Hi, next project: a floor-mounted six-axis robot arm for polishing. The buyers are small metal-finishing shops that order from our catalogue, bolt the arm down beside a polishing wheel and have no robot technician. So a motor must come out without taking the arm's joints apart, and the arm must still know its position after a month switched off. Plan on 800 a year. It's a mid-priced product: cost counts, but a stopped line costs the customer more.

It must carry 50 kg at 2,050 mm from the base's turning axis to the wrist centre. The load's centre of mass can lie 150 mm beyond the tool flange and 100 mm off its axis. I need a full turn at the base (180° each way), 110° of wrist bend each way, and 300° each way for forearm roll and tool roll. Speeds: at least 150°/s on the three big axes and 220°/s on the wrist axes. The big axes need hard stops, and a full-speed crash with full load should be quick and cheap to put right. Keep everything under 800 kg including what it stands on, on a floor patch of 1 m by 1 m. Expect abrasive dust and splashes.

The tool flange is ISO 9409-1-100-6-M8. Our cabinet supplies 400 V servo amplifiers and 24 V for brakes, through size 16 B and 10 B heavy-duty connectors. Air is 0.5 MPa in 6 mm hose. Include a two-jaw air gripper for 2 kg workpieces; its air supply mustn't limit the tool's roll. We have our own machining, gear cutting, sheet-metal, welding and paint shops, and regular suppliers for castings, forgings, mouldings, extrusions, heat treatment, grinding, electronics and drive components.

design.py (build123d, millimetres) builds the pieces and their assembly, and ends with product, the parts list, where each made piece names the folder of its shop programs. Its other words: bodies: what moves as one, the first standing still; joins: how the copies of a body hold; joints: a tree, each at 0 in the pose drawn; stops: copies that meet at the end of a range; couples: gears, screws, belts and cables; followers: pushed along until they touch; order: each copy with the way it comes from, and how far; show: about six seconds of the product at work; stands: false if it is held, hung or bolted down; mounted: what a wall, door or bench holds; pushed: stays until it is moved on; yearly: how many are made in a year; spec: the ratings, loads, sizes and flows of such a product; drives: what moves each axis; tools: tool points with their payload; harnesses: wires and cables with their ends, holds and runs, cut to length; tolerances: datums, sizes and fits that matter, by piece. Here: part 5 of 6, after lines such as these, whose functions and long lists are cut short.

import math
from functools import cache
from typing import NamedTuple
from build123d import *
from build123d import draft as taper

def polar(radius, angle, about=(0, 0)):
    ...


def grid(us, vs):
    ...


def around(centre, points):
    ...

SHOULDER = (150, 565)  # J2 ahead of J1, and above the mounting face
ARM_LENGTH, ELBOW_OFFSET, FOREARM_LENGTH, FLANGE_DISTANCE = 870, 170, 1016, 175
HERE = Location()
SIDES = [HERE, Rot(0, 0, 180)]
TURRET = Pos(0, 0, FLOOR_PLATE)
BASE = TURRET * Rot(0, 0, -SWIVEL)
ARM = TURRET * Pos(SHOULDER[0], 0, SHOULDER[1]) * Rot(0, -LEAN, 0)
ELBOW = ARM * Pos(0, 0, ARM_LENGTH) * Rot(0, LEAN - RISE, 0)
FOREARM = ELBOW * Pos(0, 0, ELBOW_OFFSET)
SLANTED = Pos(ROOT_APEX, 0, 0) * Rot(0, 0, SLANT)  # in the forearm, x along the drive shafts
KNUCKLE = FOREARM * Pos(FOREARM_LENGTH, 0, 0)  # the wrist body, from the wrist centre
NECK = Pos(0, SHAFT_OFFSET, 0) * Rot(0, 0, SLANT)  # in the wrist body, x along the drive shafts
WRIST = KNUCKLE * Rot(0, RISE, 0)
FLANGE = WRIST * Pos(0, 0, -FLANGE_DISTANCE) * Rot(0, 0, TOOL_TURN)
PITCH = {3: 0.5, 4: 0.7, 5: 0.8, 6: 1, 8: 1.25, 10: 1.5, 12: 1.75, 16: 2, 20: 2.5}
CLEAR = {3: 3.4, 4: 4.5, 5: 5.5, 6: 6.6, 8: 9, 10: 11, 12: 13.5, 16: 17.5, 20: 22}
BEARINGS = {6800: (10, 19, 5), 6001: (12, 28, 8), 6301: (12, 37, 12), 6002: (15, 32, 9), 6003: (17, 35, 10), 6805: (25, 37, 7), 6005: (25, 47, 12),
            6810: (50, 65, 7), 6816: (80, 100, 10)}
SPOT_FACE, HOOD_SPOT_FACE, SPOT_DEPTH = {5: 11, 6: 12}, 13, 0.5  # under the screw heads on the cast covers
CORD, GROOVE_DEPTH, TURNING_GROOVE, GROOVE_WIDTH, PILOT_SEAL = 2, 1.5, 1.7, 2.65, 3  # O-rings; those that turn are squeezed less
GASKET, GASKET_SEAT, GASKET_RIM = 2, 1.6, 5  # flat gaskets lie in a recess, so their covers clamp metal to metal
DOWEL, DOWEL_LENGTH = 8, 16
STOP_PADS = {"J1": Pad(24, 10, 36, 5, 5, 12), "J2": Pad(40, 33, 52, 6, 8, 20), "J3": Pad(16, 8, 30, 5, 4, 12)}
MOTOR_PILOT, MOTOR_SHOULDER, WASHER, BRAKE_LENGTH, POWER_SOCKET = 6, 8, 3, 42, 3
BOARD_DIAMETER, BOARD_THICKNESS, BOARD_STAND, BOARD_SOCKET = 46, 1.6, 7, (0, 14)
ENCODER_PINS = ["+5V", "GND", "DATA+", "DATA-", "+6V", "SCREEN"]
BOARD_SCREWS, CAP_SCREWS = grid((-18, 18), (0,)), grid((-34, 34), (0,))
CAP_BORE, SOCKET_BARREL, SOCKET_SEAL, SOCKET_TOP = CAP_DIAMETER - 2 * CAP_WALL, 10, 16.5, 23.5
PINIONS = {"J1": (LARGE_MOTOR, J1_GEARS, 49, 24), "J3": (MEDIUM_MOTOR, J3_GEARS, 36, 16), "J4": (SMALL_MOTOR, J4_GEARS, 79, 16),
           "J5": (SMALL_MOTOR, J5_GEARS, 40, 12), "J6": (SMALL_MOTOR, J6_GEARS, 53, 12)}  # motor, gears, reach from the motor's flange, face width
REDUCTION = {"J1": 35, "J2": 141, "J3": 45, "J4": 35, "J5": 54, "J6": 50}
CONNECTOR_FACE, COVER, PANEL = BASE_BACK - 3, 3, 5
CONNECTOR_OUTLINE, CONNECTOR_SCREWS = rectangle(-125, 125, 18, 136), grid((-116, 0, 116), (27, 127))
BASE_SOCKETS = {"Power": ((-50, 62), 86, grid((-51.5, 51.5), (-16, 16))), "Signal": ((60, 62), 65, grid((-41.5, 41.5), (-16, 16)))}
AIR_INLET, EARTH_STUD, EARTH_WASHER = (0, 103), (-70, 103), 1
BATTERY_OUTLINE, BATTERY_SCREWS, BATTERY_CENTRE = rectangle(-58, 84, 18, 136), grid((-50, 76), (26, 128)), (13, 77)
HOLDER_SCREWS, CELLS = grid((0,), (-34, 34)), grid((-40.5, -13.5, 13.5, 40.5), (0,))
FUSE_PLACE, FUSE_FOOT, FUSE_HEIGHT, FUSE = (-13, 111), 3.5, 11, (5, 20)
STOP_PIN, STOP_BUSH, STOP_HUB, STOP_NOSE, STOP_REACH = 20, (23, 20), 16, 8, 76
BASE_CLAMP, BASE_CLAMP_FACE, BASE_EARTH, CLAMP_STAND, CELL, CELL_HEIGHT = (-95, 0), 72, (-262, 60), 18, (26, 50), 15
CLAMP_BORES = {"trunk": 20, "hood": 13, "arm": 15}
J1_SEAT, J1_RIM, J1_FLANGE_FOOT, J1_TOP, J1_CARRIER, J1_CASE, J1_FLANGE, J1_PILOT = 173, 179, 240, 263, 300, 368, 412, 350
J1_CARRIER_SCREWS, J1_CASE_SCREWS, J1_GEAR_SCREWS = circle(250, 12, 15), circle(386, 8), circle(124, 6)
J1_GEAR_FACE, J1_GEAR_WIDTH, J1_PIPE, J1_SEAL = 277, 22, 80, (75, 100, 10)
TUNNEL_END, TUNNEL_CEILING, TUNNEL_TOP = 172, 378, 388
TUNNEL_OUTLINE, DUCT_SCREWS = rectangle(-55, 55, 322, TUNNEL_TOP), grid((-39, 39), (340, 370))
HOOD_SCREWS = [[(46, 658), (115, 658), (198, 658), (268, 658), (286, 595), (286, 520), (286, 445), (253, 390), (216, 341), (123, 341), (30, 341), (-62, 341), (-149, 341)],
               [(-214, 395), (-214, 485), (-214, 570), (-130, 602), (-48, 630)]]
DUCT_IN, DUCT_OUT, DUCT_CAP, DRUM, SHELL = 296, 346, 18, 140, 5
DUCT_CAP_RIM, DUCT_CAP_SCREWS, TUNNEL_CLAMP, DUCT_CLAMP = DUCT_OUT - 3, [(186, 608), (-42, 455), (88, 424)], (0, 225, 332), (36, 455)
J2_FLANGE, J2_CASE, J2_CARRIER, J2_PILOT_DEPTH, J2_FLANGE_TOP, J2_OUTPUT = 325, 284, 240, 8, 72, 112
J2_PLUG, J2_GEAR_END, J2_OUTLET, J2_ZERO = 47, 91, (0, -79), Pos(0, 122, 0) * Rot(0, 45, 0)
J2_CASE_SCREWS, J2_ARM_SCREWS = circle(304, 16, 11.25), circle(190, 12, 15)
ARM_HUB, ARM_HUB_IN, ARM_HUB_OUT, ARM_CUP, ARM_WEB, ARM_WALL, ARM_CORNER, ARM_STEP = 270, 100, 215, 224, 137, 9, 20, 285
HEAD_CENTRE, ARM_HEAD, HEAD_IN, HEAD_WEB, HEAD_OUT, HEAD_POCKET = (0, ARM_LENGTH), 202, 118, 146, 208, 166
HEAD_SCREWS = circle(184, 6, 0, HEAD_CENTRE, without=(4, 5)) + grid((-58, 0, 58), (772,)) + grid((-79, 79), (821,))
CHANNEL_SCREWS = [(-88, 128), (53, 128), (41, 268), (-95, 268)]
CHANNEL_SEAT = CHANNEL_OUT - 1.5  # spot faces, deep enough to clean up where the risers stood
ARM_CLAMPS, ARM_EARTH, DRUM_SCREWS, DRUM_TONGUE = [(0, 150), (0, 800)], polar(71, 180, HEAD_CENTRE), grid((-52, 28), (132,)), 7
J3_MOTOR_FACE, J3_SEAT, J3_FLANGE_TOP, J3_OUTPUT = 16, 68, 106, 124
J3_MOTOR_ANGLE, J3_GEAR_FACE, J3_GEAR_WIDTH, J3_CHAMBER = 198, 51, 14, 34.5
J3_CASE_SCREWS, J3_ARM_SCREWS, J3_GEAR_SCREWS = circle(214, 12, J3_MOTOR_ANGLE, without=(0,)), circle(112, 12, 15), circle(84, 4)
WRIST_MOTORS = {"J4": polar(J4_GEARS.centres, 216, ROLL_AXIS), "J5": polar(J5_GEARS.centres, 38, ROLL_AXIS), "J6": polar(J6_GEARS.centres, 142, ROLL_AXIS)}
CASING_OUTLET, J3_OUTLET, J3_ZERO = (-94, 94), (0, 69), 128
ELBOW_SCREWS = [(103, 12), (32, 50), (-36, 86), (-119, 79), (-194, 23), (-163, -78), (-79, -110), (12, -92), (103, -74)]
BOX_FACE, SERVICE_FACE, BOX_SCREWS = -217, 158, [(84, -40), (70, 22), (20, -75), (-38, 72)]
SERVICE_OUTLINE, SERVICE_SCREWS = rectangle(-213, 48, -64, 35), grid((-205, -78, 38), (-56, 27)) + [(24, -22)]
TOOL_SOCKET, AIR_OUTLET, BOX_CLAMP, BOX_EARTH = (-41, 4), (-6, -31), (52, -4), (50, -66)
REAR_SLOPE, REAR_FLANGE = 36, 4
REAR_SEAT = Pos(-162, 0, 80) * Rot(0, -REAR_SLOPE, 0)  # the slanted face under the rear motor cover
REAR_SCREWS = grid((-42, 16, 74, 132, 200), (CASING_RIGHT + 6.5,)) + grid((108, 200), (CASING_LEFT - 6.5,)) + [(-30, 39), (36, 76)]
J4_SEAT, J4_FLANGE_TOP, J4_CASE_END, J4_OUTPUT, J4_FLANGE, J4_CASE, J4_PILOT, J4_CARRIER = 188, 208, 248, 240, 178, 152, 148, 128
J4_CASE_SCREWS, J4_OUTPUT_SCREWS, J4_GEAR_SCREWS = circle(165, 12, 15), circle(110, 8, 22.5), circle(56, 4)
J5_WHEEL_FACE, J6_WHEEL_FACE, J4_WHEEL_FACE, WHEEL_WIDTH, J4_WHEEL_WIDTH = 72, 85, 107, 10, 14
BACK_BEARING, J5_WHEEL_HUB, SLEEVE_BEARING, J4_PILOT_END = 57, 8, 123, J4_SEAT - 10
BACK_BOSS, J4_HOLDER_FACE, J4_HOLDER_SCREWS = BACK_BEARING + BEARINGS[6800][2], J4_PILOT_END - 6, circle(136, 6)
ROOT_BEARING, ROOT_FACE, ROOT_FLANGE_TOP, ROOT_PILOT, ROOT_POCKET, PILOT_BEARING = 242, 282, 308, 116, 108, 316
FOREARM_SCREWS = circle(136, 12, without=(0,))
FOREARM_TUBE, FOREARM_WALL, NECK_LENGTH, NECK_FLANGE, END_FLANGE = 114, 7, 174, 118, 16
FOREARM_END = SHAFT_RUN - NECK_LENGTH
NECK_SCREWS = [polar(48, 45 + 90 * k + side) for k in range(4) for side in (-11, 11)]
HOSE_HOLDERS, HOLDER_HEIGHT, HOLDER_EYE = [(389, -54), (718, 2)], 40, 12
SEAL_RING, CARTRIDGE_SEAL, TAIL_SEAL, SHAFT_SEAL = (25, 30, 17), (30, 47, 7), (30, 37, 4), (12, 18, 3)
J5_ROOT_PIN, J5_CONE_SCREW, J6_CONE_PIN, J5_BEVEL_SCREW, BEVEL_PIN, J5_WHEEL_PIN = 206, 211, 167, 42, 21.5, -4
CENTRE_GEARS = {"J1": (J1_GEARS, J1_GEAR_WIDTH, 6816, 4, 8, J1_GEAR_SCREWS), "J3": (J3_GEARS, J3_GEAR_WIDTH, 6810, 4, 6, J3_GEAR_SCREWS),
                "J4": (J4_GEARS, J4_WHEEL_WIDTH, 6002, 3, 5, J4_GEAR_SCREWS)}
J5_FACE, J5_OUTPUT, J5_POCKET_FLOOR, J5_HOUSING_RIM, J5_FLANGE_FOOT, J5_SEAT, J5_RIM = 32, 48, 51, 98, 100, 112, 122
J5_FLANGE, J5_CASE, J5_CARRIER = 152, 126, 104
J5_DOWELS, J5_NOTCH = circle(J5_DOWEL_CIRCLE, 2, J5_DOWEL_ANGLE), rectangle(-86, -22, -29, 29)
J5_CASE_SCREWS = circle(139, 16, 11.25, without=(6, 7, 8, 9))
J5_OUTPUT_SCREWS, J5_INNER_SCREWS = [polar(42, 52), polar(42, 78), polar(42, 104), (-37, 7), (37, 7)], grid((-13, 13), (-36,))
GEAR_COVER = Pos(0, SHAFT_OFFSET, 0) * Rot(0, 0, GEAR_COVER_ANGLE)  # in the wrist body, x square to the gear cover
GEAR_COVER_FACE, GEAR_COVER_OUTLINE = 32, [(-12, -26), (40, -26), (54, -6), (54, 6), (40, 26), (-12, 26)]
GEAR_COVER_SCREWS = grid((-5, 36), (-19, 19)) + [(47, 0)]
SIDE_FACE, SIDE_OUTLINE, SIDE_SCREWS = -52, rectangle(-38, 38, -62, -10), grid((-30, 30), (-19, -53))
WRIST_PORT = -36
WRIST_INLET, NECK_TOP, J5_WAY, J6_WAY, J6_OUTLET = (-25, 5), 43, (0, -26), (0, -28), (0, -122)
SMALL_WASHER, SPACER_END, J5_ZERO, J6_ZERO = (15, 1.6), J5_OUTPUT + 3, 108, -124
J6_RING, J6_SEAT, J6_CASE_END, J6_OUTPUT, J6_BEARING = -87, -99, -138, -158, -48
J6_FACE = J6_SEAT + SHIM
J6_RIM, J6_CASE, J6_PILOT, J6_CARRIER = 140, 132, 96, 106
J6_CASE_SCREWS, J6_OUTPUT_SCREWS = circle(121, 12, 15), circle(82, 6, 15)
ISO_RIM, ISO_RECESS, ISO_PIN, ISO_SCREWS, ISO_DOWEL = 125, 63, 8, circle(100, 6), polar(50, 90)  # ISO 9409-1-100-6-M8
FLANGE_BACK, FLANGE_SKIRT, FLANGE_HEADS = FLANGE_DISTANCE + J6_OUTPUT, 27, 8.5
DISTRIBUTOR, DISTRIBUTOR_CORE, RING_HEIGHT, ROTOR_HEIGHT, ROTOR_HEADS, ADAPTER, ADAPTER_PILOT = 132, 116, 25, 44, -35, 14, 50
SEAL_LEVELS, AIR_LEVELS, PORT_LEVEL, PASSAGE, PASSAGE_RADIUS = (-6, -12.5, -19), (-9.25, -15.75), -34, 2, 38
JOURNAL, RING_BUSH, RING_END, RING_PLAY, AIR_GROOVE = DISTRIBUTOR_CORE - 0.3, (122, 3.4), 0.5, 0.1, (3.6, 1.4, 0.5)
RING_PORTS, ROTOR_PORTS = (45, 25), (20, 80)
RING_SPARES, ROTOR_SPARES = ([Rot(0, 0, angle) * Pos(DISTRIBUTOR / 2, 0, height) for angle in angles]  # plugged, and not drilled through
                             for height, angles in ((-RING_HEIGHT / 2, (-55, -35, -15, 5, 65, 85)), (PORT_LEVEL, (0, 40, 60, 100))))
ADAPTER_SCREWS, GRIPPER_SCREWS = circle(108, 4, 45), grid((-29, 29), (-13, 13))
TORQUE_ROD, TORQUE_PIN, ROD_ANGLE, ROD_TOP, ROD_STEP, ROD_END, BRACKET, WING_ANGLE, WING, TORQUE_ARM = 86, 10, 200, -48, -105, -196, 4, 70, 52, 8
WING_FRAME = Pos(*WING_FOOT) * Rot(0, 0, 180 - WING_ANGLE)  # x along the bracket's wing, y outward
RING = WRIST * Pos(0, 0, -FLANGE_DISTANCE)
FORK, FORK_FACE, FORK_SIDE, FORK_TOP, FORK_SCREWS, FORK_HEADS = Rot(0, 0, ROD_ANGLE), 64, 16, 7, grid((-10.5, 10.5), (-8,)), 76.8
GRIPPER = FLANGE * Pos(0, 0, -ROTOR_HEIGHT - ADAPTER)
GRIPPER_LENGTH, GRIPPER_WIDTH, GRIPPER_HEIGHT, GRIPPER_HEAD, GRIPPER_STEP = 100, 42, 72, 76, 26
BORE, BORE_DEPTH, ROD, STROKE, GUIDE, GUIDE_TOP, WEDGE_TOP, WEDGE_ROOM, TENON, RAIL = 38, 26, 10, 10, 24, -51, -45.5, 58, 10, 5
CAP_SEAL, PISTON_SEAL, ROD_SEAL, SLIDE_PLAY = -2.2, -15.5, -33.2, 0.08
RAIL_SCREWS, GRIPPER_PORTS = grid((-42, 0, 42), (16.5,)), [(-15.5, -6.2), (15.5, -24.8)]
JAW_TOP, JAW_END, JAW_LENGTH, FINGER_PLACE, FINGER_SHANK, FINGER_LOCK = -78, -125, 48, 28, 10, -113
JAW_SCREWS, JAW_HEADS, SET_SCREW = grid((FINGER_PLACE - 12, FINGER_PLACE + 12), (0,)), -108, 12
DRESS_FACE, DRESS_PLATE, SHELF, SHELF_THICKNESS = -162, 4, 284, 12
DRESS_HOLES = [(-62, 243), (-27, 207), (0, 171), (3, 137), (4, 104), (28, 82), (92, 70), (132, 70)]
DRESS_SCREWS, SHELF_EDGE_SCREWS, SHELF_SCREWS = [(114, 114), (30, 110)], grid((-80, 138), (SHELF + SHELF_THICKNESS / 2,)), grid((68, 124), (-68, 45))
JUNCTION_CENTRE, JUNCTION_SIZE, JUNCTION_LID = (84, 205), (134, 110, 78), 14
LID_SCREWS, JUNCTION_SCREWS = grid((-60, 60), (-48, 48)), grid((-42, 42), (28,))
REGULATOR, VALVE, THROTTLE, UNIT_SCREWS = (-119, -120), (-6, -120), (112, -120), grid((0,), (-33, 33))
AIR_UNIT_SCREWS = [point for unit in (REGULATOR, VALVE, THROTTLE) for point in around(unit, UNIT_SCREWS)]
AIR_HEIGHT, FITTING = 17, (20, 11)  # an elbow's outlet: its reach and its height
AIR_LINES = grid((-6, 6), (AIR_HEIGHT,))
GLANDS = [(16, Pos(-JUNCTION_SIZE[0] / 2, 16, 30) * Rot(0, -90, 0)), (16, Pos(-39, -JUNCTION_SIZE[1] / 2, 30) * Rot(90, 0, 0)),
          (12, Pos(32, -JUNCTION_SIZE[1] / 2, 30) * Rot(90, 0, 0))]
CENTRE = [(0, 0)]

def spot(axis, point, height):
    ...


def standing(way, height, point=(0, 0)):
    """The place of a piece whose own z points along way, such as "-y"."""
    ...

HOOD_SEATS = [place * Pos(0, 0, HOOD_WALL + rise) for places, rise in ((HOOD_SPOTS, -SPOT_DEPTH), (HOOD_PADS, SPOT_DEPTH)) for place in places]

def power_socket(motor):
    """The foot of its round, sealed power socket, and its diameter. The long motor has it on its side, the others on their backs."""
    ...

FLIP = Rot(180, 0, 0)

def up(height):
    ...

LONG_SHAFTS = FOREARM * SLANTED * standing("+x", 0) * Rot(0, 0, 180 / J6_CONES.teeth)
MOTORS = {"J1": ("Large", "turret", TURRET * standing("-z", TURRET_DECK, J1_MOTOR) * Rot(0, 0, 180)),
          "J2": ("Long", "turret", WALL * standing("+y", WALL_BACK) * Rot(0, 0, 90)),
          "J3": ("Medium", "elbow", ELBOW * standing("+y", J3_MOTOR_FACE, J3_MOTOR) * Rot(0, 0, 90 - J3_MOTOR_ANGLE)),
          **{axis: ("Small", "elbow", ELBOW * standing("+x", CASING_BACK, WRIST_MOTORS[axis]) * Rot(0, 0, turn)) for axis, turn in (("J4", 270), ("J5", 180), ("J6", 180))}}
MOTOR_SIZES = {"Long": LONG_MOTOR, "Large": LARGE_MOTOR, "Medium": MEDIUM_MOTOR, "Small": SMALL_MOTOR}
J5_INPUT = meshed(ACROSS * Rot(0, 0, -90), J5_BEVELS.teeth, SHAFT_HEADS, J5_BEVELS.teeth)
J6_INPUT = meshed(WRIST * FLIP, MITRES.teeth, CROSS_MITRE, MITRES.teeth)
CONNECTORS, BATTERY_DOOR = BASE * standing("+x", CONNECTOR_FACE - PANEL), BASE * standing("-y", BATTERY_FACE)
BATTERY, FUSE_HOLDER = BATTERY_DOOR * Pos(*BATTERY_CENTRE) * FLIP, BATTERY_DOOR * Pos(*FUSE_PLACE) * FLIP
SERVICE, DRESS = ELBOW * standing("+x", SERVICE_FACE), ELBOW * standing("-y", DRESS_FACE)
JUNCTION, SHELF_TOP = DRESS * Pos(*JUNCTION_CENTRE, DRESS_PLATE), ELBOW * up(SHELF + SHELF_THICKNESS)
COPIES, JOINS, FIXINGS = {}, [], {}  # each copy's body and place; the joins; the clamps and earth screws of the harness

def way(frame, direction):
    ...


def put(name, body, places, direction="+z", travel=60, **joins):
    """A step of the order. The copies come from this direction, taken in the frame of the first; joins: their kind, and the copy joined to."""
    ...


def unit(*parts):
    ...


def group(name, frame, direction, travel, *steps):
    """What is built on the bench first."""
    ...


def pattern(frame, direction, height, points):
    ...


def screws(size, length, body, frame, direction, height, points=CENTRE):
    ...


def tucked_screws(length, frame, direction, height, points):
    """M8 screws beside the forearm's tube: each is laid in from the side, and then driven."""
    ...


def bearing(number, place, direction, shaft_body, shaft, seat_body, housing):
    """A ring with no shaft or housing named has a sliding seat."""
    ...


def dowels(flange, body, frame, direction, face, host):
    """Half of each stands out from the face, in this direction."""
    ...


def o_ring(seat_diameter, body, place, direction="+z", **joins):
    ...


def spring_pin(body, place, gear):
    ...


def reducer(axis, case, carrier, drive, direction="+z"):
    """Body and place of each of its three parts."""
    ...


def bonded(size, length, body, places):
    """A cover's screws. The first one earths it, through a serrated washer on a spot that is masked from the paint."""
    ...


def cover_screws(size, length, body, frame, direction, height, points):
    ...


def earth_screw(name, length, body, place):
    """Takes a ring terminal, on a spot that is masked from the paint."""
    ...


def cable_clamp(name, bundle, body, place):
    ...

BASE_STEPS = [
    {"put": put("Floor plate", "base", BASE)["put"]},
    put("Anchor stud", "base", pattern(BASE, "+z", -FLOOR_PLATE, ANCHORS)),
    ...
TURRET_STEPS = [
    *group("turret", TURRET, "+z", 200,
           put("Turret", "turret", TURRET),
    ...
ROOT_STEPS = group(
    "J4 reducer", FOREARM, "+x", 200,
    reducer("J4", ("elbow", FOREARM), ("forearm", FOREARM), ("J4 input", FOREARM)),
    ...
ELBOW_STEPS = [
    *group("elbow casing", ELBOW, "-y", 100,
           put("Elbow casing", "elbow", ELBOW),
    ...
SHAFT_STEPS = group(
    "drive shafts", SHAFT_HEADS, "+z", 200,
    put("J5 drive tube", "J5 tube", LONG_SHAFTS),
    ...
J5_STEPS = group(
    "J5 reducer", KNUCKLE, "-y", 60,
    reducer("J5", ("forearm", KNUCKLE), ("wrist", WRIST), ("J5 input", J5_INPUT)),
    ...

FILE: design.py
WRIST_STEPS = [
    put("Forearm", "forearm", FOREARM, "+x", 100),
    *tucked_screws(40, FOREARM, "+x", ROOT_FLANGE_TOP, FOREARM_SCREWS),
    *group("wrist", LONG_SHAFTS, "+z", 650,
           put("Wrist body", "forearm", KNUCKLE),
           put("Wrist dowel", "forearm", pattern(KNUCKLE, "-y", J5_SEAT + 7, J5_DOWELS), press="Wrist body-1"),
           dowels("neck", "forearm", KNUCKLE * NECK, "-x", -NECK_LENGTH, "Wrist body-1"),
           put("Grease plug", "forearm", KNUCKLE * NECK * Pos(*WRIST_INLET, NECK_TOP)),
           *SHAFT_STEPS, *J5_STEPS,
           screws(5, 16, "forearm", KNUCKLE, "+y", J5_RIM - 5, J5_CASE_SCREWS),
           *group("wrist housing", WRIST, "-y", 120,
                  put("Wrist housing", "wrist", WRIST),  # flange sealant closes its face on the carrier, and is not drawn
                  dowels("J5 carrier", "wrist", WRIST, "+y", J5_OUTPUT, "Wrist housing-1"),
                  dowels("J6 case", "wrist", WRIST, "-z", J6_FACE, "Wrist housing-1")),
           put("Hard washer", "wrist", pattern(WRIST, "-y", J5_FACE + 9, J5_OUTPUT_SCREWS + J5_INNER_SCREWS), travel=110),
           screws(8, 20, "wrist", WRIST, "-y", J5_FACE + 9 - SMALL_WASHER[1], J5_OUTPUT_SCREWS + J5_INNER_SCREWS),
           put("Grease plug", "wrist", WRIST * standing("-y", WRIST_PORT)),
           *group("J6 reducer", WRIST, "-z", 120,
                  reducer("J6", ("wrist", WRIST), ("flange", FLANGE * up(FLANGE_DISTANCE)), ("J6 input", J6_INPUT * FLIP)),
                  put("Port plug", "wrist", WRIST * standing("+y", J6_CASE / 2 - 0.5, J6_OUTLET)),
                  put("J6 shim", "wrist", WRIST * up(J6_SEAT), travel=100),
                  o_ring(J6_PILOT, "wrist", WRIST * up(J6_SEAT + PILOT_SEAL)),
                  {**bearing(6003, WRIST * up(J6_BEARING - BEARINGS[6003][2]), "+z", "J6 input", "J6 reducer input-1", "wrist", None), "travel": 80},
                  put("Mitre gear", "J6 input", J6_INPUT, "-z"),
                  spring_pin("J6 input", J6_INPUT * up(BEVEL_PIN), "Mitre gear-2"),
                  put("J6 end cap", "flange", FLANGE * up(FLANGE_BACK), "-z", 20, press="J6 reducer carrier-1")),
           screws(5, 50, "wrist", WRIST, "-z", J6_CASE_END, J6_CASE_SCREWS),
           put("Tool flange", "flange", FLANGE, "-z"),
           screws(8, 20, "flange", FLANGE, "-z", FLANGE_HEADS, J6_OUTPUT_SCREWS)),
    *tucked_screws(30, FOREARM * SLANTED, "-x", FOREARM_END - END_FLANGE, NECK_SCREWS),
    put("Gear cover gasket", "forearm", KNUCKLE * GEAR_COVER * standing("+x", GEAR_COVER_FACE - GASKET_SEAT)),
    put("Wrist gear cover", "forearm", KNUCKLE * GEAR_COVER * standing("+x", GEAR_COVER_FACE)),
    screws(5, 12, "forearm", KNUCKLE * GEAR_COVER, "+x", GEAR_COVER_FACE + COVER, GEAR_COVER_SCREWS),
]
COVER_STEPS = [
    put("Arm cable drum", "arm", ARM, "+y", 120),

    *cover_screws(6, 16, "arm", ARM, "+y", ARM_HUB_OUT + DRUM_TONGUE - SPOT_DEPTH, DRUM_SCREWS),
    *group("cable duct", TURRET, "+y", 150,
           put("Cable duct", "turret", TURRET),
           {"put": cable_clamp("tunnel", "arm", "turret", TURRET * Pos(*TUNNEL_CLAMP) * Rot(0, 0, 90))["put"], "path": [[0, 0, 10], [0, 150, 0]]},
           cable_clamp("duct", "arm", "turret", TURRET * standing("+y", DUCT_IN + 10, DUCT_CLAMP) * Rot(0, 0, -50))),
    *cover_screws(6, 16, "turret", TURRET, "+y", TUNNEL_END + 6, DUCT_SCREWS),
    put("Arm cable cover", "arm", ARM, "+y", 120),
    *cover_screws(6, 70, "arm", ARM, "+y", CHANNEL_SEAT, CHANNEL_SCREWS),
    *group("connector plate", CONNECTORS, "-z", 60,
           put("Connector plate", "base", CONNECTORS),
           *[put(f"{kind} socket", "base", CONNECTORS * standing("-z", 0, centre)) for kind, (centre, *_) in BASE_SOCKETS.items()],
           screws(4, 8, "base", CONNECTORS, "-z", -4, [point for centre, _, points in BASE_SOCKETS.values() for point in around(centre, points)]),
           put("Air union", "base", CONNECTORS * standing("-z", 0, AIR_INLET)),
           put("Panel nut", "base", CONNECTORS * standing("+z", PANEL, AIR_INLET)),
           *earth_screw("plate earth", 6, "base", CONNECTORS * standing("+z", PANEL, EARTH_STUD))),
    screws(5, 12, "base", CONNECTORS, "-z", 0, CONNECTOR_SCREWS),
    *group("battery", BATTERY_DOOR, "+z", 60,
           put("Battery cover", "base", BATTERY_DOOR),
           put("Battery holder", "base", BATTERY),
           screws(4, 8, "base", BATTERY, "+z", 3, HOLDER_SCREWS),
           put("Fuse holder", "base", FUSE_HOLDER),
           screws(3, 8, "base", FUSE_HOLDER, "+z", FUSE_FOOT),
           put("Fuse", "base", FUSE_HOLDER * standing("+x", -FUSE[1] / 2, (0, FUSE_HEIGHT)), "+y", snap="Fuse holder-1"),
           put("Cell", "base", pattern(BATTERY, "-y", CELL[1] / 2, [(u, CELL_HEIGHT) for u, _ in CELLS]), "+y", snap="Battery holder-1")),
    *cover_screws(5, 12, "base", BATTERY_DOOR, "+z", PANEL, BATTERY_SCREWS),
    put("Duct cap", "turret", TURRET, "+y"),
    *cover_screws(6, 20, "turret", TURRET, "+y", DUCT_OUT + 8, DUCT_CAP_SCREWS),
    {**put("Shoulder hood", "turret", TURRET, travel=350), "from": list(Vector(0, -4, 1).normalized())},
    *bonded(5, 12, "turret", [TURRET * place for place in HOOD_SEATS[:len(HOOD_SCREWS[0])]]),
    put("Screw M5x12", "turret", [TURRET * place for place in HOOD_SEATS[len(HOOD_SCREWS[0]):]], travel=17),
    put("Arm head cover", "arm", ARM * standing("-y", HEAD_OUT + COVER), "-z"),
    *cover_screws(5, 12, "arm", ARM, "+y", HEAD_OUT + COVER, HEAD_SCREWS),
    *group("service plate", SERVICE, "+z", 60,
           put("Service plate", "elbow", SERVICE),
           put("Tool socket", "elbow", SERVICE * Pos(*TOOL_SOCKET, COVER)),
           put("Air union", "elbow", SERVICE * Pos(*AIR_OUTLET, COVER)),
           put("Panel nut", "elbow", pattern(SERVICE, "-z", 0, [TOOL_SOCKET, AIR_OUTLET]))),
    *earth_screw("bond", 12, "elbow", SERVICE * Pos(*SERVICE_SCREWS[1], COVER)),
    screws(5, 12, "elbow", SERVICE, "+z", COVER, SERVICE_SCREWS[:1] + SERVICE_SCREWS[2:]),
    {**put("Rear motor cover", "elbow", ELBOW, travel=200), "from": way(ELBOW * REAR_SEAT, "+z")},
    *cover_screws(5, 12, "elbow", ELBOW * REAR_SEAT, "+z", REAR_FLANGE - SPOT_DEPTH, REAR_SCREWS),
    put("Elbow cover", "elbow", ELBOW * standing("-y", BOX_FACE)),
    *cover_screws(5, 12, "elbow", ELBOW, "-y", BOX_FACE - COVER, ELBOW_SCREWS),
]
JAW_PLACES = {"left jaw": GRIPPER * SIDES[0], "right jaw": GRIPPER * SIDES[1]}
TOOL_STEPS = [
    put("Side cover gasket", "wrist", WRIST * standing("-y", SIDE_FACE + GASKET_SEAT)),
    put("Wrist side cover", "wrist", WRIST * standing("-y", SIDE_FACE)),
    *group("torque bracket", WRIST, "-y", 100,
           put("Torque bracket", "wrist", WRIST),
           put("Torque arm", "wrist", WRIST * WING_FRAME * up(ROD_TOP), "+y", weld="Torque bracket-1")),
    screws(5, 16, "wrist", WRIST, "-y", SIDE_FACE - COVER - BRACKET, SIDE_SCREWS),
    *group("torque rod", WRIST, "-z", 140,
           put("Rod holder", "wrist", WRIST * FORK * Pos(TORQUE_ROD, 0)),
           put("Torque rod", "wrist", WRIST * FORK * Pos(TORQUE_ROD, 0, ROD_END), "-z", glue="Rod holder-1")),
    screws(8, 20, "wrist", WRIST * FORK, "+z", ROD_TOP + TORQUE_ARM, [(TORQUE_ROD, 0)]),
    put("Tool dowel", "flange", FLANGE * Pos(*ISO_DOWEL, -7), "-z", press="Tool flange-1"),
    *group("distributor", FLANGE, "-z", 60,
           put("Distributor rotor", "flange", FLANGE),
           *[put(f"O-ring {DISTRIBUTOR_CORE - 2 * CORD}", "flange", FLANGE * up(height)) for height in SEAL_LEVELS[::-1]],
           put("Passage plug", "flange", pattern(FLANGE, "-z", 0.9 - ROTOR_HEIGHT, [polar(PASSAGE_RADIUS, angle) for angle in ROTOR_PORTS])),
           *group("distributor ring", RING, "+z", 60,
                  put("Distributor ring", "wrist", RING),
                  *[put("Distributor bush", "wrist", RING * place, "-z", 20, press="Distributor ring-1") for place in (up(RING_PLAY - RING_HEIGHT), up(-RING_PLAY) * FLIP)]),
           *[put("Blanking plug", body, frame * place * standing("+x", 0), travel=10)
             for body, frame, places in (("wrist", RING, RING_SPARES), ("flange", FLANGE, ROTOR_SPARES)) for place in places],
           put("Torque fork", "wrist", RING * FORK, "+x"),
           screws(3, 16, "wrist", RING * FORK, "+x", FORK_HEADS, FORK_SCREWS),
           *[put("Elbow fitting", "wrist", RING * Rot(0, 0, angle) * standing("+x", DISTRIBUTOR / 2, (0, height)) * Rot(0, 0, 75)) for height, angle in zip(AIR_LEVELS, RING_PORTS)],
           *[put("Elbow fitting", "flange", FLANGE * Rot(0, 0, angle) * standing("+x", DISTRIBUTOR / 2, (0, PORT_LEVEL)) * Rot(0, 0, -90)) for angle in ROTOR_PORTS]),
    screws(8, 45, "flange", FLANGE, "-z", ROTOR_HEADS, ISO_SCREWS),
    *group("gripper", GRIPPER, "-z", 60,
           put("Gripper body", "flange", GRIPPER),
           *group("piston", GRIPPER, "+z", 60,
                  put("Gripper piston", "piston", GRIPPER),
                  o_ring(BORE, "piston", GRIPPER * up(PISTON_SEAL)),
                  o_ring(ROD, "piston", GRIPPER * up(ROD_SEAL), "-z")),
           *group("wedge", GRIPPER, "-z", 60,
                  put("Gripper wedge", "piston", GRIPPER),
                  *[put("Gripper slide", body, place, "-y") for body, place in JAW_PLACES.items()]),
           screws(4, 12, "piston", GRIPPER, "-z", WEDGE_TOP - 6),
           put("Gripper rail", "flange", [place * up(-GRIPPER_HEIGHT - RAIL) for place in JAW_PLACES.values()], "-z"),
           put("Rail screw", "flange", [screw for place in JAW_PLACES.values() for screw in pattern(place, "-z", 0.04 - GRIPPER_HEIGHT - RAIL, RAIL_SCREWS)]),
           *[step for body, place in JAW_PLACES.items() for step in (
               put("Gripper jaw", body, place, "-z"), screws(5, 40, body, place, "-z", JAW_HEADS, JAW_SCREWS),
               put("Gripper finger", body, place * Pos(FINGER_PLACE, 0, JAW_END), "-z"),
               put("Set screw", body, place * standing("-y", -FINGER_SHANK / 2 - SET_SCREW, (FINGER_PLACE, FINGER_LOCK))))],
           *group("adapter", GRIPPER, "+z", 40,
                  put("Gripper adapter", "flange", GRIPPER),
                  o_ring(BORE, "flange", GRIPPER * up(CAP_SEAL), "-z")),
           screws(5, 20, "flange", GRIPPER, "+z", ADAPTER - 5.5, GRIPPER_SCREWS)),
    screws(6, 20, "flange", GRIPPER, "-z", 6.5, ADAPTER_SCREWS),
    put("Elbow fitting", "flange", [place * side for place, side in zip(pattern(GRIPPER, "+y", GRIPPER_WIDTH / 2, GRIPPER_PORTS), SIDES[::-1])]),
]
DRESS_STEPS = [
    put("Dress shelf", "elbow", ELBOW),
    screws(8, 25, "elbow", SHELF_TOP, "+z", 0, SHELF_SCREWS),
    put("Dress plate", "elbow", DRESS),
    screws(6, 16, "elbow", DRESS, "+z", DRESS_PLATE, DRESS_SCREWS),
    screws(5, 12, "elbow", DRESS, "+z", DRESS_PLATE, SHELF_EDGE_SCREWS),
    unit(put("Air regulator", "elbow", SHELF_TOP * Pos(*REGULATOR)), put("Regulator knob", "elbow", SHELF_TOP * Pos(*REGULATOR))),
    put("Gripper valve", "elbow", SHELF_TOP * Pos(*VALVE)),
    put("Throttle block", "elbow", SHELF_TOP * Pos(*THROTTLE)),
    screws(5, 12, "elbow", SHELF_TOP, "+z", 4, AIR_UNIT_SCREWS),
    put("Junction box", "elbow", JUNCTION),
    screws(4, 8, "elbow", JUNCTION, "+z", 4, JUNCTION_SCREWS),
    *[put(f"Gland M{size}", "elbow", JUNCTION * place, travel=20) for size, place in GLANDS],
    put("Junction lid", "elbow", JUNCTION),
    screws(4, 16, "elbow", JUNCTION, "+z", JUNCTION_SIZE[2] - JUNCTION_LID + 7, LID_SCREWS),
    put("Hose holder", "forearm", [FOREARM * Pos(x, y) * Rot(0, 0, 180) * Rot(0, 90, 0) for x, y in HOSE_HOLDERS], "+y"),
    *[screws(5, 30, "forearm", FOREARM, "-y", y - 22, grid((x,), (-20, 20))) for x, y in HOSE_HOLDERS],
]


# ================================================================ wiring and air
# Rails. The cabinet with the amplifiers and the stop circuit is left out; it plugs into the two sockets on the base.
#   Motors    400 V three-phase from one amplifier each: 15, 18 and 6 A (J1 to J3) and 2.5 A (J4 to J6), with peaks of 31, 33, 13 and 6.3 A; power socket.
#             An amplifier trips on overload, and on the thermistor in its motor's winding. A stop drops their contactors.
#   Brakes    24 V from the brake output, 1 A each at most, released while fed; power socket.
#   Encoders  5 V and an RS-485 pair from the amplifiers, 0.05 A each; signal socket. 6 V from the four cells, fused at 0.25 A, keeps their count.
#   Tool      24 V, 0.5 A, two outputs for the valve's coils and two spare inputs; signal socket, tool socket, junction box.
#   Air       0.5 MPa: union on the base, union on the elbow, regulator, valve, throttles, distributor, gripper.
def at(frame, *points):
    return [list((frame * Pos(*point)).position) for point in points]


def aimed(frame, point, direction, word="out", **more):
    """An end or a hold, from its place and direction in a frame."""
    line = Axis(point, direction).located(frame)
    return {"at": list(line.position), word: list(line.direction), **more}


def hold(frame, point, direction, **more):
    return aimed(frame, point, direction, "along", **more)


def clamp(name, bundle="arm"):
    return hold(COPIES[FIXINGS[name]][1], (0, 0, CLAMP_STAND + CLAMP_BORES[bundle] / 2), (1, 0, 0), by=FIXINGS[name])


def lug(name, direction):
    """A ring terminal under an earth screw."""
    place = COPIES[FIXINGS[name]][1]
    return aimed(place, (0, 0, 0), direction, on=FIXINGS[name], by="ring M5", row=way(place, "+z"))


def tied(*via):
    return {"via": list(via), "cover": "ties"}


def braided(*via):
    return {"via": list(via), "cover": "braid"}


def sleeved(*via):
    """The sleeve is potted in the plug's gland."""
    return {"via": list(via), "cover": "sleeve"}


def fitting(copy, point=(FITTING[0], 0, FITTING[1]), direction=(1, 0, 0)):
    return aimed(COPIES[copy][1], point, direction, on=copy, by="fitting")


def mouth(copy):
    return at(COPIES[copy][1], (FITTING[0] - 2, 0, FITTING[1]))[0]


def hose(start, end):
    return {"kind": "#1c3a63 PU hose 6x4", "d": 6, "from": start, "to": end}


def short_hose(name, start, end, length, points=()):
    return {"name": name, "ends": {"in": start, "out": end}, "runs": [["in", length, *points, "out"]], "cables": [hose("in", "out")]}


# Plug, wire and amperes of each size of motor
FEEDS = {"Long": ("M23 8", "4 mm2", 18), "Large": ("M23 8", "4 mm2", 15), "Medium": ("M17 8", "AWG16", 6), "Small": ("M17 8", "0.75 mm2", 2.5)}
ROBOT_WIRE = "PTFE flex 600 V"
# The inserts of the power socket: place, poles and amperes
INSERTS = {"power": (21, 9, 40), "small power": (-10, 20, 16), "brakes": (-31, 25, 4)}
MOTOR_EXITS = {"J1": way(TURRET, "+x"), "J2": way(TURRET, "+y"), "J3": way(ELBOW, "+z"), "J4": way(ELBOW, "+y"), "J5": way(ELBOW, "-z"), "J6": way(ELBOW, "+y")}  # angled plugs
PLUS_PINS, SCREEN_PINS, FIRST_TOOL_PIN = range(25, 31), range(31, 37), 37
ENCODER_EXITS = {"J1": way(TURRET, "+x"), "J2": way(TURRET, "+z"), "J3": way(ELBOW, "+z"), "J4": way(ELBOW, "-z"), "J5": way(ELBOW, "-y"), "J6": way(ELBOW, "-y")}  # angled plugs
TOOL_LINES = [("+24V", "brown"), ("0V", "blue"), ("OPEN", "white"), ("CLOSE", "black"), ("IN1", "grey"), ("IN2", "pink")]


def motor_ends(k, axis):
    size, _, place = MOTORS[axis]
    motor, number = MOTOR_SIZES[size], sum(other == size for other, *_ in list(MOTORS.values())[:k + 1])
    return {f"{axis} motor": aimed(place * power_socket(motor)[0], (0, 0, POWER_SOCKET), (0, 0, 1), on=f"{size} brake-{number}", by=FEEDS[size][0], keyed="axis label", exit=MOTOR_EXITS[axis]),
            f"{axis} encoder": aimed(COPIES[f"Encoder socket-{k + 1}"][1], (0, 0, SOCKET_TOP), (0, 0, 1), on=f"Encoder socket-{k + 1}", by="M8 6", keyed="axis label", exit=ENCODER_EXITS[axis])}


def motor_wires(k, axis):
    (_, phase, amperes), (insert, first) = FEEDS[MOTORS[axis][0]], ("power", 4 * k) if k < 2 else ("small power", 4 * (k - 2))
    phases = [(f"{axis} U", "brown", amperes), (f"{axis} V", "black", amperes), (f"{axis} W", "grey", amperes), ("PE", "green-yellow", 0)]
    return [[net, f"{insert}.{first + n}", f"{axis} motor.{n}", f"{phase} {ROBOT_WIRE} {colour}", load] for n, (net, colour, load) in enumerate(phases, 1)]


def twisted(size, diameter, start, end, amperes, *cores):
    """A pair or triple of thin-walled cores, each a net, its two pins and its colour."""
    return {"kind": f"{size} robot cable, twisted, ETFE 600 V", "d": diameter, "from": start, "to": end,
            "cores": [[net, str(first), str(second), colour, amperes] for net, first, second, colour in cores]}


def motor_cables(k, axis):
    """GND and +6V share their contacts with the battery's wires. The screen's drain wire has a contact at each end."""
    motor, encoder, first, pin = f"{axis} motor", f"{axis} encoder", 4 * k, {net: n for n, net in enumerate(ENCODER_PINS, 1)}
    return [twisted("2x0.34", 2.2, "brakes", motor, 1, (f"{axis} BRAKE+", first + 1, 5, "red"), (f"{axis} BRAKE-", first + 2, 6, "blue")),
            twisted("2x0.14", 1.6, "brakes", motor, 0.01, (f"{axis} PTC+", first + 3, 7, "white"), (f"{axis} PTC-", first + 4, 8, "violet")),
            twisted("3x0.14", 1.8, "signal", encoder, 0.05, ("+5V", first + 1, pin["+5V"], "red"), ("GND", first + 2, pin["GND"], "black"), ("+6V", PLUS_PINS[k], pin["+6V"], "pink")),
            twisted("1x2x0.14 screened", 2.2, "signal", encoder, 0.05, (f"{axis} DATA+>DATA+", first + 3, pin["DATA+"], "green"),
                    (f"{axis} DATA->DATA-", first + 4, pin["DATA-"], "yellow"), ("SCREEN", SCREEN_PINS[k], pin["SCREEN"], "grey"))]


def tool_cable(diameter, start, end, lines=TOOL_LINES, pins=range(1, 7)):
    return {"kind": f"{len(lines)}x0.25 robot cable", "d": diameter, "from": start, "to": end,
            "cores": [[net, str(n + 1), str(pins[n]), colour, 0.5] for n, (net, colour) in enumerate(lines)]}


# The harness twists in the J1 pipe, the J2 drum and the J3 pipe, by 750 degrees a metre at most. It is made of fine single wires, and of thin pairs and triples that bear 820.
# They lie loose in a braid there, clamped on both sides with no twist at mid travel
ARM_HARNESS = {
    "name": "Arm", "after": "Cable duct-1",
    "ends": {**{name: aimed(COPIES["Power socket-1"][1], (x, 0, -14), (0, 0, -1), on="Connector plate-1", drawn="Power socket-1", by=f"heavy-duty {poles}", amps=amperes)
                for name, (x, poles, amperes) in INSERTS.items()},
             "signal": aimed(COPIES["Signal socket-1"][1], (0, 0, -14), (0, 0, -1), on="Connector plate-1", drawn="Signal socket-1", by="heavy-duty 42", amps=10),
             **{name: lug(name, direction) for name, direction in (("plate earth", (1, 0, 0)), ("base earth", (1, 0.5, 0.3)), ("tray earth", (0.3, 1, 0.3)),
                                                                   ("arm earth", (0, 1, 0.6)), ("box earth", (-0.5, 1, 0.3)))},
             **{name: aimed(FUSE_HOLDER, (x, 0, FUSE_HEIGHT + 1.2), (0, 0, 1), on="Fuse holder-1", by="solder") for name, x in (("fuse in", -11), ("fuse out", 11))},
             **{name: hold(BASE, (-235, y, 34), (-1, 0, 0), by="splice") for name, y in (("plus", 22), ("minus", 34))},
             "battery": aimed(BATTERY, (-27, -26.5, 20), (0, 0, 1), on="Battery holder-1", by="lead", pitch=3),
             "air in": fitting("Air union-1", (0, 0, -14), (0, 0, -1)),
             "air out": fitting("Air union-2", (0, 0, -14), (0, 0, -1)),
             "tool": aimed(COPIES["Tool socket-1"][1], (0, 0, -14), (0, 0, -1), on="Service plate-1", drawn="Tool socket-1", by="M12 8", fitted_in_place=True),
             **{name: end for k, axis in enumerate(MOTORS) for name, end in motor_ends(k, axis).items()}},
    "holds": {"cells": hold(BASE, (-24, -205, 100), (-0.5, 1, -0.2)), "gather": hold(BASE, (-170, 0, 52), (1, 0, -0.1)),
              "wrist motors": hold(ELBOW, (-60, -6, 84), (-2, 0, 1)), "base": clamp("base", "trunk"), "hood": clamp("hood", "hood"),
              **{name: clamp(name) for name in ("tunnel", "duct", "drum", "hub", "head", "elbow")}},
    "runs": [tied("power", 140, "gather"), tied("small power", 150, "gather"), tied("brakes", 165, "gather"), tied("signal", 150, "gather"), ["air in", 145, "gather"],
             ["plate earth", 175, *at(BASE, (-290, -34, 103), (-230, -12, 72)), "gather"], ["base earth", 135, "gather"],
             ["battery", 52, "cells"], ["fuse in", 60, "cells"], ["fuse out", 64, "cells"], ["plus", 74, "gather"], ["minus", 80, "gather"],
             ["cells", 370, *at(BASE, (-100, -90, 55), (-205, -50, 36), (-215, -12, 42)), "gather"],
             tied("gather", 76, "base"),
             braided("base", 548, *at(BASE, (-24, 8, 66)), *at(TURRET, (0, -12, 140), (0, -12, 240), (-2, -14, 330)), "hood"),
             ["hood", 145, *at(TURRET, (-14, -24, 570), (-28, -16, 596)), "tray earth"],
             sleeved("hood", 180, *at(TURRET, (5, -30, 565), (28, -55, 595)), "J1 motor"),
             sleeved("hood", 245, *at(TURRET, (-6, -32, 565), (22, -48, 612), (48, -88, 608), (25, -116, 594)), "J1 encoder"),
             sleeved("hood", 240, *at(TURRET, (5, -50, 560), (22, -130, 560)), "J2 motor"),
             sleeved("hood", 380, *at(TURRET, (10, -50, 575), (40, -150, 596), (62, -245, 614), (108, -280, 615)), "J2 encoder"),
             braided("base", 600, *at(BASE, (-24, -6, 64)), *at(TURRET, (0, 8, 140), (0, 6, 240), (0, 5, 310), (0, 24, 352), (0, 90, 358)), "tunnel"),
             tied("tunnel", 187, *at(TURRET, (0, 288, 360), (10, 326, 408)), "duct"),
             braided("duct", 355, *at(TURRET, (108, 338, 525), (SHOULDER[0], 292, SHOULDER[1] - 3)), *at(ARM, (0, 215, -2), (0, 174, 14)), "drum"),
             tied("drum", 155, *at(ARM, (0, 178, 81), (0, 222, 87), (0, 240, 112)), "hub"),
             tied("hub", 665, *at(ARM, (-5, 236, 295), (-20, 215, 500), (-10, 182, 700)), "head"),
             ["head", 120, *at(ARM, (-15, 182, 835), (-45, 180, 820), (-68, 168, 830)), "arm earth"],
             braided("head", 610, *at(ARM, (0, 160, 852)), *at(ELBOW, (0, 110, 0), (0, 25, 0), (0, -55, 0), (20, -116, -22), (68, -118, -50), (100, -70, -50), (80, -30, -30)), "elbow"),
             ["elbow", 125, *at(ELBOW, (26, -20, 14), (20, -14, -16)), "box earth"],
             sleeved("elbow", 295, *at(ELBOW, (16, -55, 32), (4, -130, 48), (-14, -176, 66)), "J3 motor"),
             sleeved("elbow", 330, *at(ELBOW, (12, -55, 36), (-10, -130, 56), (-50, -180, 62), (-78, -196, 40)), "J3 encoder"),
             sleeved("elbow", 245, *at(ELBOW, (24, -50, 28), (42, -90, 28), (85, -78, 14), (115, -48, 6)), "tool"),
             ["elbow", 250, *at(ELBOW, (26, -46, 26), (48, -80, 22), (88, -58, 4), (112, -16, -24)), "air out"],
             tied("elbow", 150, *at(ELBOW, (0, -14, 46)), "wrist motors"),
             *[sleeved("wrist motors", length, f"{axis} {end}") for end, lengths in (("motor", (85, 125, 130)), ("encoder", (108, 160, 178))) for axis, length in zip(WRIST_MOTORS, lengths)]],
    "wires": [*[wire for k, axis in enumerate(MOTORS) for wire in motor_wires(k, axis)],
              *[["PE", pin, f"{name} earth.1", f"{size} mm2 {ROBOT_WIRE} green-yellow"] for name, pin, size in (
                  ("plate", "power.9", 4), ("base", "small power.17", 4), ("tray", "small power.18", 4), ("arm", "small power.19", 1.5), ("box", "small power.20", 1.5))],
              ["CELLS", "battery.1", "fuse in.1", "AWG24 red", 0.01], ["+6V", "fuse out.1", "plus.1", "AWG24 red", 0.01], ["GND", "battery.2", "minus.1", "AWG24 black", 0.01],
              *[["+6V", "plus.1", f"signal.{pin}", "AWG26 red", 0.01] for pin in PLUS_PINS], *[["GND", "minus.1", f"signal.{pin}", "AWG26 black", 0.01] for pin in range(2, 24, 4)]],
    "cables": [*[cable for k, axis in enumerate(MOTORS) for cable in motor_cables(k, axis)], hose("air in", "air out"),
               *[twisted("3x0.25", 2.1, "signal", "tool", 0.5, *[(net, FIRST_TOOL_PIN + n, n + 1, colour) for n, (net, colour) in enumerate(TOOL_LINES)][k:k + 3]) for k in (0, 3)]]}


def edge_tie(k, direction, height=4):
    """Through one of the holes along the plate's edge."""
    side = Vector(-direction[1], direction[0]).normalized() * 7.5
    return hold(DRESS, side + Vector(*DRESS_HOLES[k], DRESS_PLATE + height), (*direction, 0), tie="Dress plate-1")


def gland(copy):
    return hold(COPIES[copy][1], (0, 0, 10), (0, 0, 1), by=copy)


def terminals(point, direction):
    return aimed(JUNCTION, point, direction, on="Junction box-1", by="ferrule", pitch=3.5, row=way(JUNCTION, "+x" if direction[1] else "+y"))


DRESS_HARNESS = {
    "name": "Dress", "after": "Gland M12-1",
    "ends": {"plug": aimed(COPIES["Tool socket-1"][1], (0, 0, 7), (0, 0, 1), on="Tool socket-1", by="M12 8"),
             "outlet": fitting("Air union-2", (0, 0, 16), (0, 0, 1)),
             "regulator": fitting("Air regulator-1", (0, -28, AIR_HEIGHT + 16), (0, -1, 0)),
             "terminals": terminals((-10, 4, 28), (0, -1, 0))},
    "holds": {"loop": hold(ELBOW, (280, -110, 20), (0.2, -1, 0.2)), "gland": gland("Gland M16-2"),
              "middle": edge_tie(6, (-1, 0), 7), "low": edge_tie(5, (-2, 1)), "rear": edge_tie(3, (0, 1)), "top": edge_tie(1, (-1, 1))},
    "runs": [["plug", 115, *at(ELBOW, (255, -56, 8)), "loop"],
             ["outlet", 180, *at(ELBOW, (245, -30, -15)), "loop"],
             tied("loop", 275, *at(ELBOW, (270, -180, 40), (200, -184, 66)), "middle"),
             ["middle", 112, *at(ELBOW, (56, -186, 80)), "gland", 74, "terminals"],
             ["middle", 70, "low", 76, "rear", 74, "top", 195, *at(ELBOW, (-85, -185, 255), (-112, -192, 305)), "regulator"]],
    "cables": [tool_cable(7.5, "plug", "terminals"), hose("outlet", "regulator")]}
BOND = {
    "name": "Bond", "after": "Gland M12-1",
    "ends": {"lug": lug("bond", (0, 1, 0)), "earth": terminals((25, 4, 28), (0, -1, 0))},
    "holds": {"gland": gland("Gland M12-1")},
    "runs": [{"via": ["lug", 130, *at(ELBOW, (150, -200, 72), (122, -197, 92)), "gland", 64, "earth"], "cover": "sleeve"}],
    "wires": [["PE", "lug.1", "earth.1", "6 mm2 flex green-yellow"]]}
VALVE_CABLE = {
    "name": "Valve", "after": "Gland M12-1",
    "ends": {"terminals": terminals((-20, 14, 28), (-1, 0, 0)), "coils": aimed(COPIES["Gripper valve-1"][1], (14, 50, 12), (-1, 0, 0), on="Gripper valve-1", by="M12 4")},
    "holds": {"gland": gland("Gland M16-1"), "edge": edge_tie(0, (-2, 1), 4.5)},
    "runs": [["terminals", 53, "gland", 84, "edge", 465, *at(ELBOW, (-150, -182, 280), (-222, -150, 305), (-215, -78, 310), (-130, -66, 306)), "coils"]],
    "cables": [tool_cable(7, "terminals", "coils", lines=TOOL_LINES[1:4], pins=(3, 2, 4))]}  # ISO 20401: the common on 3, the coils on 2 and 4
# Two loose turns round the forearm's root take up J4, and an arch over the wrist J5.
COIL = [(300 + 3 * k, *polar(120, 170 + 45 * k, (5, -36))) for k in range(16)]
GRIPPER_HOSES = {
    "name": "Gripper hoses",
    "ends": {**{f"throttle {k + 1}": fitting("Throttle block-1", (24, *line)) for k, line in enumerate(AIR_LINES)}, **{f"ring {k}": fitting(f"Elbow fitting-{k}") for k in (1, 2)}},
    "holds": {"pair": hold(SHELF_TOP, (THROTTLE[0] + 70, THROTTLE[1] + 4, AIR_HEIGHT - 12), (1, 0.2, -0.7)), "fork": hold(WRIST, (58, 72, -105), (-0.2, -0.5, -1)),
              **{f"holder {k + 1}": hold(FOREARM, (x, y - HOLDER_HEIGHT / 2, 0), (1, 0, 0), by=f"Hose holder-{k + 1}") for k, (x, y) in enumerate(HOSE_HOLDERS)}},
    "runs": [["throttle 1", 50, "pair"], ["throttle 2", 49, "pair"],
             tied("pair", 1840, *at(FOREARM, (265, -105, 85), *COIL), "holder 1"),
             ["holder 1", 370, *at(FOREARM, (540, -52, -58)), "holder 2",
              618, *at(FOREARM, (800, 5, 45), (880, 80, 84), (980, 140, 66), (1060, 148, 42), (1083, 138, -27)), "fork"],
             ["fork", 64, "ring 1"], ["fork", 80, "ring 2"]],
    "cables": [hose(f"throttle {k}", f"ring {k}") for k in (1, 2)]}
HARNESSES = [
    ARM_HARNESS, DRESS_HARNESS, BOND, VALVE_CABLE, GRIPPER_HOSES,
    short_hose("Valve feed", fitting("Air regulator-1", (32, 0, AIR_HEIGHT)), fitting("Gripper valve-1", (-40, *AIR_LINES[1]), (-1, 0, 0)), 42),
    *[short_hose(f"Valve line {k + 1}", fitting("Gripper valve-1", (60, *line)), fitting("Throttle block-1", (-20, *line), (-1, 0, 0)), 38.3) for k, line in enumerate(AIR_LINES)],
    short_hose("Opening hose", fitting("Elbow fitting-3"), fitting("Elbow fitting-6"), 56),
    short_hose("Closing hose", fitting("Elbow fitting-4"), fitting("Elbow fitting-5"), 148, at(FLANGE, (2, 74, -82), (-38, 66, -86), (-54, 42, -71)))]


# ================================================================ list of pieces
YELLOW, GREY, BLACK, STEEL, BLACKENED = "#f0c91c paint", "#3a3a3c paint", "#17171a paint", "steel", "blackened steel"
IRON, DUCTILE, CAST_ALUMINIUM, ALUMINIUM, ALUMINIUM_SHEET = "cast iron", "ductile iron", "aluminium A356", "aluminium 6061-T6", "aluminium 5052-H32"
MILD_STEEL, C45, ALLOY_STEEL, GEAR_STEEL, ACETAL = "mild steel S235", "steel C45", "alloy steel 42CrMo4", "case-hardening steel 16MnCr5", "acetal (POM)"

MADE = [(IRON, GREY, ["Base"]),
        (MILD_STEEL, GREY, ["Floor plate", "Connector plate", "Battery cover"]),
        (DUCTILE, GREY, ["Stop bridge"]),
        (DUCTILE, YELLOW, ["Turret", "Lower arm", "Elbow casing"]),
        (CAST_ALUMINIUM, YELLOW, ["Hood tray", "Shoulder hood", "Cable duct", "Duct cap", "Arm cable drum", "Arm cable cover", "Elbow box", "Rear motor cover", "Forearm", "Wrist body", "Wrist housing"]),
        (ALUMINIUM_SHEET, YELLOW, ["Arm head cover", "Elbow cover", "Service plate", "Wrist gear cover", "Wrist side cover"]),
        (ALUMINIUM, YELLOW, ["Root housing"]),
        (GEAR_STEEL, STEEL, [f"{axis} pinion" for axis in PINIONS] + [f"{axis} centre gear" for axis in CENTRE_GEARS]),
        (GEAR_STEEL, STEEL, ["J5 wheel", "J6 wheel", "J5 root cone gear", "J5 tube cone gear", "J6 root cone gear", "J6 shaft cone gear", "J5 bevel gear", "J6 bevel gear", "Mitre gear"]),
        (ALLOY_STEEL, STEEL, ["J5 root shaft", "J6 root tube", "J5 drive tube", "J6 cross shaft", "J1 pipe", "J3 pipe"]),
        ("hardened shaft steel", STEEL, ["J6 drive shaft"]),
        (C45, STEEL, ["Bearing spacer", "Bearing cartridge", "Tube collar"]),
        ("steel DC01", STEEL, ["J6 shim"]),
        (GEAR_STEEL, STEEL, ["Gripper wedge", "Gripper slide"]),
        (C45, BLACKENED, ["Tool flange", "Distributor ring", "Rod holder", "Gripper rail"]),
        (ALLOY_STEEL, BLACKENED, ["Stop lever"]),
        (MILD_STEEL, BLACK, ["Torque bracket", "Torque arm"]),
        (ALUMINIUM, "#2b2b30 paint", ["Dress plate", "Dress shelf"]),
        (ALUMINIUM, "#2b2b30 anodised aluminium", ["Distributor rotor", "Torque fork"]),
        (ALUMINIUM, "#85776c anodised aluminium", ["Gripper adapter", "Gripper body"]),
        (ALUMINIUM, "aluminium", ["Gripper jaw"]),
        ("stainless steel 303", "stainless steel", ["Gripper piston", "Gripper finger"]),
        (ACETAL, "black plastic", ["Hose holder"]),
        ("brass C360", "brass", ["Magnet holder"]),
        ("FR4", "green plastic", ["Encoder board"]),
        ("PC-ABS", "#c0281e plastic", ["Encoder cap"]),
        ("rubber NBR", "black rubber", ["Gear cover gasket", "Side cover gasket"]),
        ("aluminium 6063-T6", "#2b2b30 anodised aluminium", [f"{axis} stop pad" for axis in STOP_PADS]),
        (C45, STEEL, ["Tail sleeve"]),
        (ALUMINIUM, "aluminium", ["J4 bearing holder"]),
        (ACETAL, "black plastic", ["J1 pipe liner", "J3 pipe liner", "Distributor bush"]),
        ("foam", "black rubber", ["Elbow gasket"])]
MATERIALS = {name: material for material, _, names in MADE for name in names}
# Rated, peak and brake torque in N m, rated amperes, and grams of stator, brake and rotor
MOTOR_RATINGS = {"Long": (27, 60, 35, 18, (14800, 3000, 5300)), "Large": (22.5, 50, 35, 15, (12500, 3000, 4500)),
                 "Medium": (10, 24, 15, 6, (6800, 1800, 2400)), "Small": (3.2, 8, 4, 2.5, (2600, 800, 800))}
# Kind, rated torque in N m, and grams of case, carrier and input
REDUCERS = {"J1": ("hollow", 3100, (24000, 31000, 4000)), "J2": ("solid", 3100, (13000, 24500, 900)), "J3": ("hollow", 1080, (7200, 6600, 1100)),
            "J4": ("hollow", 265, (3300, 5300, 1100)), "J5": ("hollow", 245, (2700, 2400, 150)), "J6": ("solid", 167, (1900, 3600, 250))}


def bought(name, finish, material, grams, *threads):
    return {"bought": name, "finish": finish, "material": material, "grams": grams, "threads": [thread for some in threads for thread in some]}


def threads(axis, size, start, end, points=CENTRE, male=False, frame=HERE, pitch=None):
    return [{"male": male, "d": size, "pitch": pitch or PITCH[size], **{key: list((frame * Pos(spot(axis, point, height))).position) for key, height in (("from", start), ("to", end))}}
            for point in points]


def motor_pieces(size):
    motor, (rated, peak, holding, amperes, (stator, brake, rotor)) = MOTOR_SIZES[size], MOTOR_RATINGS[size]
    name = f"AC servo motor {motor.side} mm, 400 V {amperes} A, {rated} N m rated, {peak} N m peak, IP67, with PTC thermistor and spring-applied brake 24 V {holding} N m"
    return {f"{size} stator": bought(name, BLACK, "steel", stator),
            f"{size} brake": bought(name, BLACK, "steel", brake, threads("z", 3, -motor.length - BOARD_STAND, 8 - motor.length, BOARD_SCREWS), threads("z", 3, -motor.length, 8 - motor.length, CAP_SCREWS)),
            f"{size} rotor": bought(name, STEEL, "steel", rotor, threads("z", motor.end_screw, motor.shaft_length, motor.shaft_length - 2.5 * motor.end_screw)),
            f"{size} end washer": bought(f"shaft end washer {CLEAR[motor.end_screw]} x {motor.shaft + 6} x {WASHER}", BLACKENED, "steel", motor.shaft // 2)}


REDUCER_THREADS = {
    "J1 reducer case": threads("z", 12, J1_TOP, J1_FLANGE_FOOT, J1_CASE_SCREWS),
    "J1 reducer input": threads("z", 8, J1_GEAR_FACE, J1_GEAR_FACE - 13, J1_GEAR_SCREWS),
    "J2 reducer carrier": threads("y", 12, J2_OUTPUT, J2_OUTPUT - 24, J2_ARM_SCREWS) + threads("y", 10, J2_OUTPUT, J2_OUTPUT - 13, [J2_OUTLET]),
    "J3 reducer carrier": threads("y", 10, J3_OUTPUT, J3_OUTPUT - 21, J3_ARM_SCREWS) + threads("y", 10, J3_OUTPUT, J3_OUTPUT - 13, [J3_OUTLET]),
    "J3 reducer input": threads("y", 6, J3_GEAR_FACE, J3_GEAR_FACE + 11, J3_GEAR_SCREWS),
    "J4 reducer case": threads("x", 4, J4_PILOT_END, J4_PILOT_END + 8, J4_HOLDER_SCREWS),
    "J4 reducer carrier": threads("x", 8, J4_OUTPUT, J4_OUTPUT - 17, J4_OUTPUT_SCREWS),
    "J4 reducer input": threads("x", 5, J4_WHEEL_FACE + J4_WHEEL_WIDTH, J4_WHEEL_FACE + J4_WHEEL_WIDTH + 10, J4_GEAR_SCREWS),
    "J5 reducer case": threads("y", 5, J5_SEAT, J5_FLANGE_FOOT, J5_CASE_SCREWS) + threads("x", 6, J5_FLANGE / 2, 60, [(0, J5_BEVEL_SCREW)], frame=KNUCKLE.inverse() * J5_INPUT),
    "J5 reducer carrier": threads("y", 8, J5_OUTPUT, J5_OUTPUT + 16, J5_OUTPUT_SCREWS + J5_INNER_SCREWS),
    "J6 reducer case": threads("y", 6, J6_CASE / 2, J6_CASE / 2 - 9, [J6_OUTLET]),
    "J6 reducer carrier": threads("z", 8, J6_OUTPUT, J6_OUTPUT + 15, J6_OUTPUT_SCREWS)}


def reducer_pieces(axis):
    kind, torque, grams = REDUCERS[axis]
    name = f"{kind} cycloidal reducer {REDUCTION[axis]}:1, {torque} N m rated, with angular-contact main bearings and lip seal"
    finishes = (YELLOW if axis in ("J5", "J6") else BLACK, STEEL, STEEL)
    return {f"{axis} reducer {part}": bought(name, finish, "steel", mass, REDUCER_THREADS.get(f"{axis} reducer {part}", []))
            for part, finish, mass in zip(("case", "carrier", "input"), finishes, grams)}


BEARING_GRAMS = {6301: 60, 6810: 60, 6816: 120}
NAMES = {copy.rsplit("-", 1)[0] for copy in COPIES}
PIECES = {
    **{name: {"folder": name.lower().replace(" ", "_"), "material": material, "finish": finish} for material, finish, names in MADE for name in names},
    **{name: piece for size in MOTOR_SIZES for name, piece in motor_pieces(size).items() if name in NAMES},
    **{name: piece for axis in REDUCERS for name, piece in reducer_pieces(axis).items()},
    **{f"Bearing {number} {ring} ring": {"bought": f"BEARING {number}"} if number not in BEARING_GRAMS else bought(f"ball bearing {number}, {bore} x {outside} x {width}", STEEL, "steel", BEARING_GRAMS[number] * share)
       for number, (bore, outside, width) in BEARINGS.items() for ring, share in (("inner", 0.35), ("outer", 0.65))},
    **{name: {"bought": name.replace("Screw", "ISO4762")} for name in sorted(NAMES) if name.startswith("Screw")},
    **{name: {"bought": name.replace("O-ring", "ORING") + f"x{CORD}"} for name in sorted(NAMES) if name.startswith("O-ring")},
    "Foot bolt": {"bought": "ISO4017 M20x55"},
    "Anchor nut": {"bought": "ISO4032 M20"},
    "Washer M20": {"bought": "ISO7089 M20"},
    "Stop pin": {"bought": f"ISO2338 {STOP_PIN}x70"},
    "Dowel": {"bought": f"ISO2338 {DOWEL}x{DOWEL_LENGTH}"},
    "Hub screw": {"bought": "ISO4026 M5x5"},
    "Wrist dowel": {"bought": "ISO2338 6x14"},
    "Torque rod": {"bought": f"ISO2338 {TORQUE_PIN}x120", "finish": BLACKENED},
    "Tool dowel": {"bought": "ISO2338 8x14"},
    "Grease plug": {"bought": "ISO4026 M10x10"},
    "Port plug": {"bought": "ISO4026 M6x6"},
    "Passage plug": {"bought": "ISO4026 M4x4"},
    "Set screw": {"bought": f"ISO4026 M5x{SET_SCREW}"},
    "Rail screw": {"bought": "ISO10642 M3x12"},
    "Encoder magnet": {"bought": "MAGNET 10x2.5"},  # magnetised across its diameter
    "Encoder socket": bought("M8 socket for boards, 6 poles, screened, IP67", "chrome", "brass", 7),
    "Needle bearing": bought("drawn-cup needle bearing HK 1212, 12 x 18 x 12", STEEL, "steel", 9),
    "Stop bush": bought("PTFE-lined dry bush 20 x 23 x 20", "bronze", "phosphor bronze", 15),
    "Key": bought("parallel key DIN 6885-3 A 5 x 3 x 12", STEEL, "steel", 1.3),
    "Circlip": bought("circlip DIN 471 12 x 1", BLACKENED, "spring steel", 0.6) | {"flexible": True},
    "Seal ring": bought("hardened and ground inner ring IR 25 x 30 x 17", STEEL, "steel", 28),
    **{name: bought("radial shaft seal {}x{}x{}".format(*size), "black rubber", "rubber NBR", grams)
       for name, size, grams in (("Cartridge seal", CARTRIDGE_SEAL, 11), ("Tail seal", TAIL_SEAL, 3), ("Shaft seal", SHAFT_SEAL, 1))},
    "Wave washer": bought("wave washer 12.3 x 17, 2 free, 60 N as fitted", BLACKENED, "spring steel", 0.3),
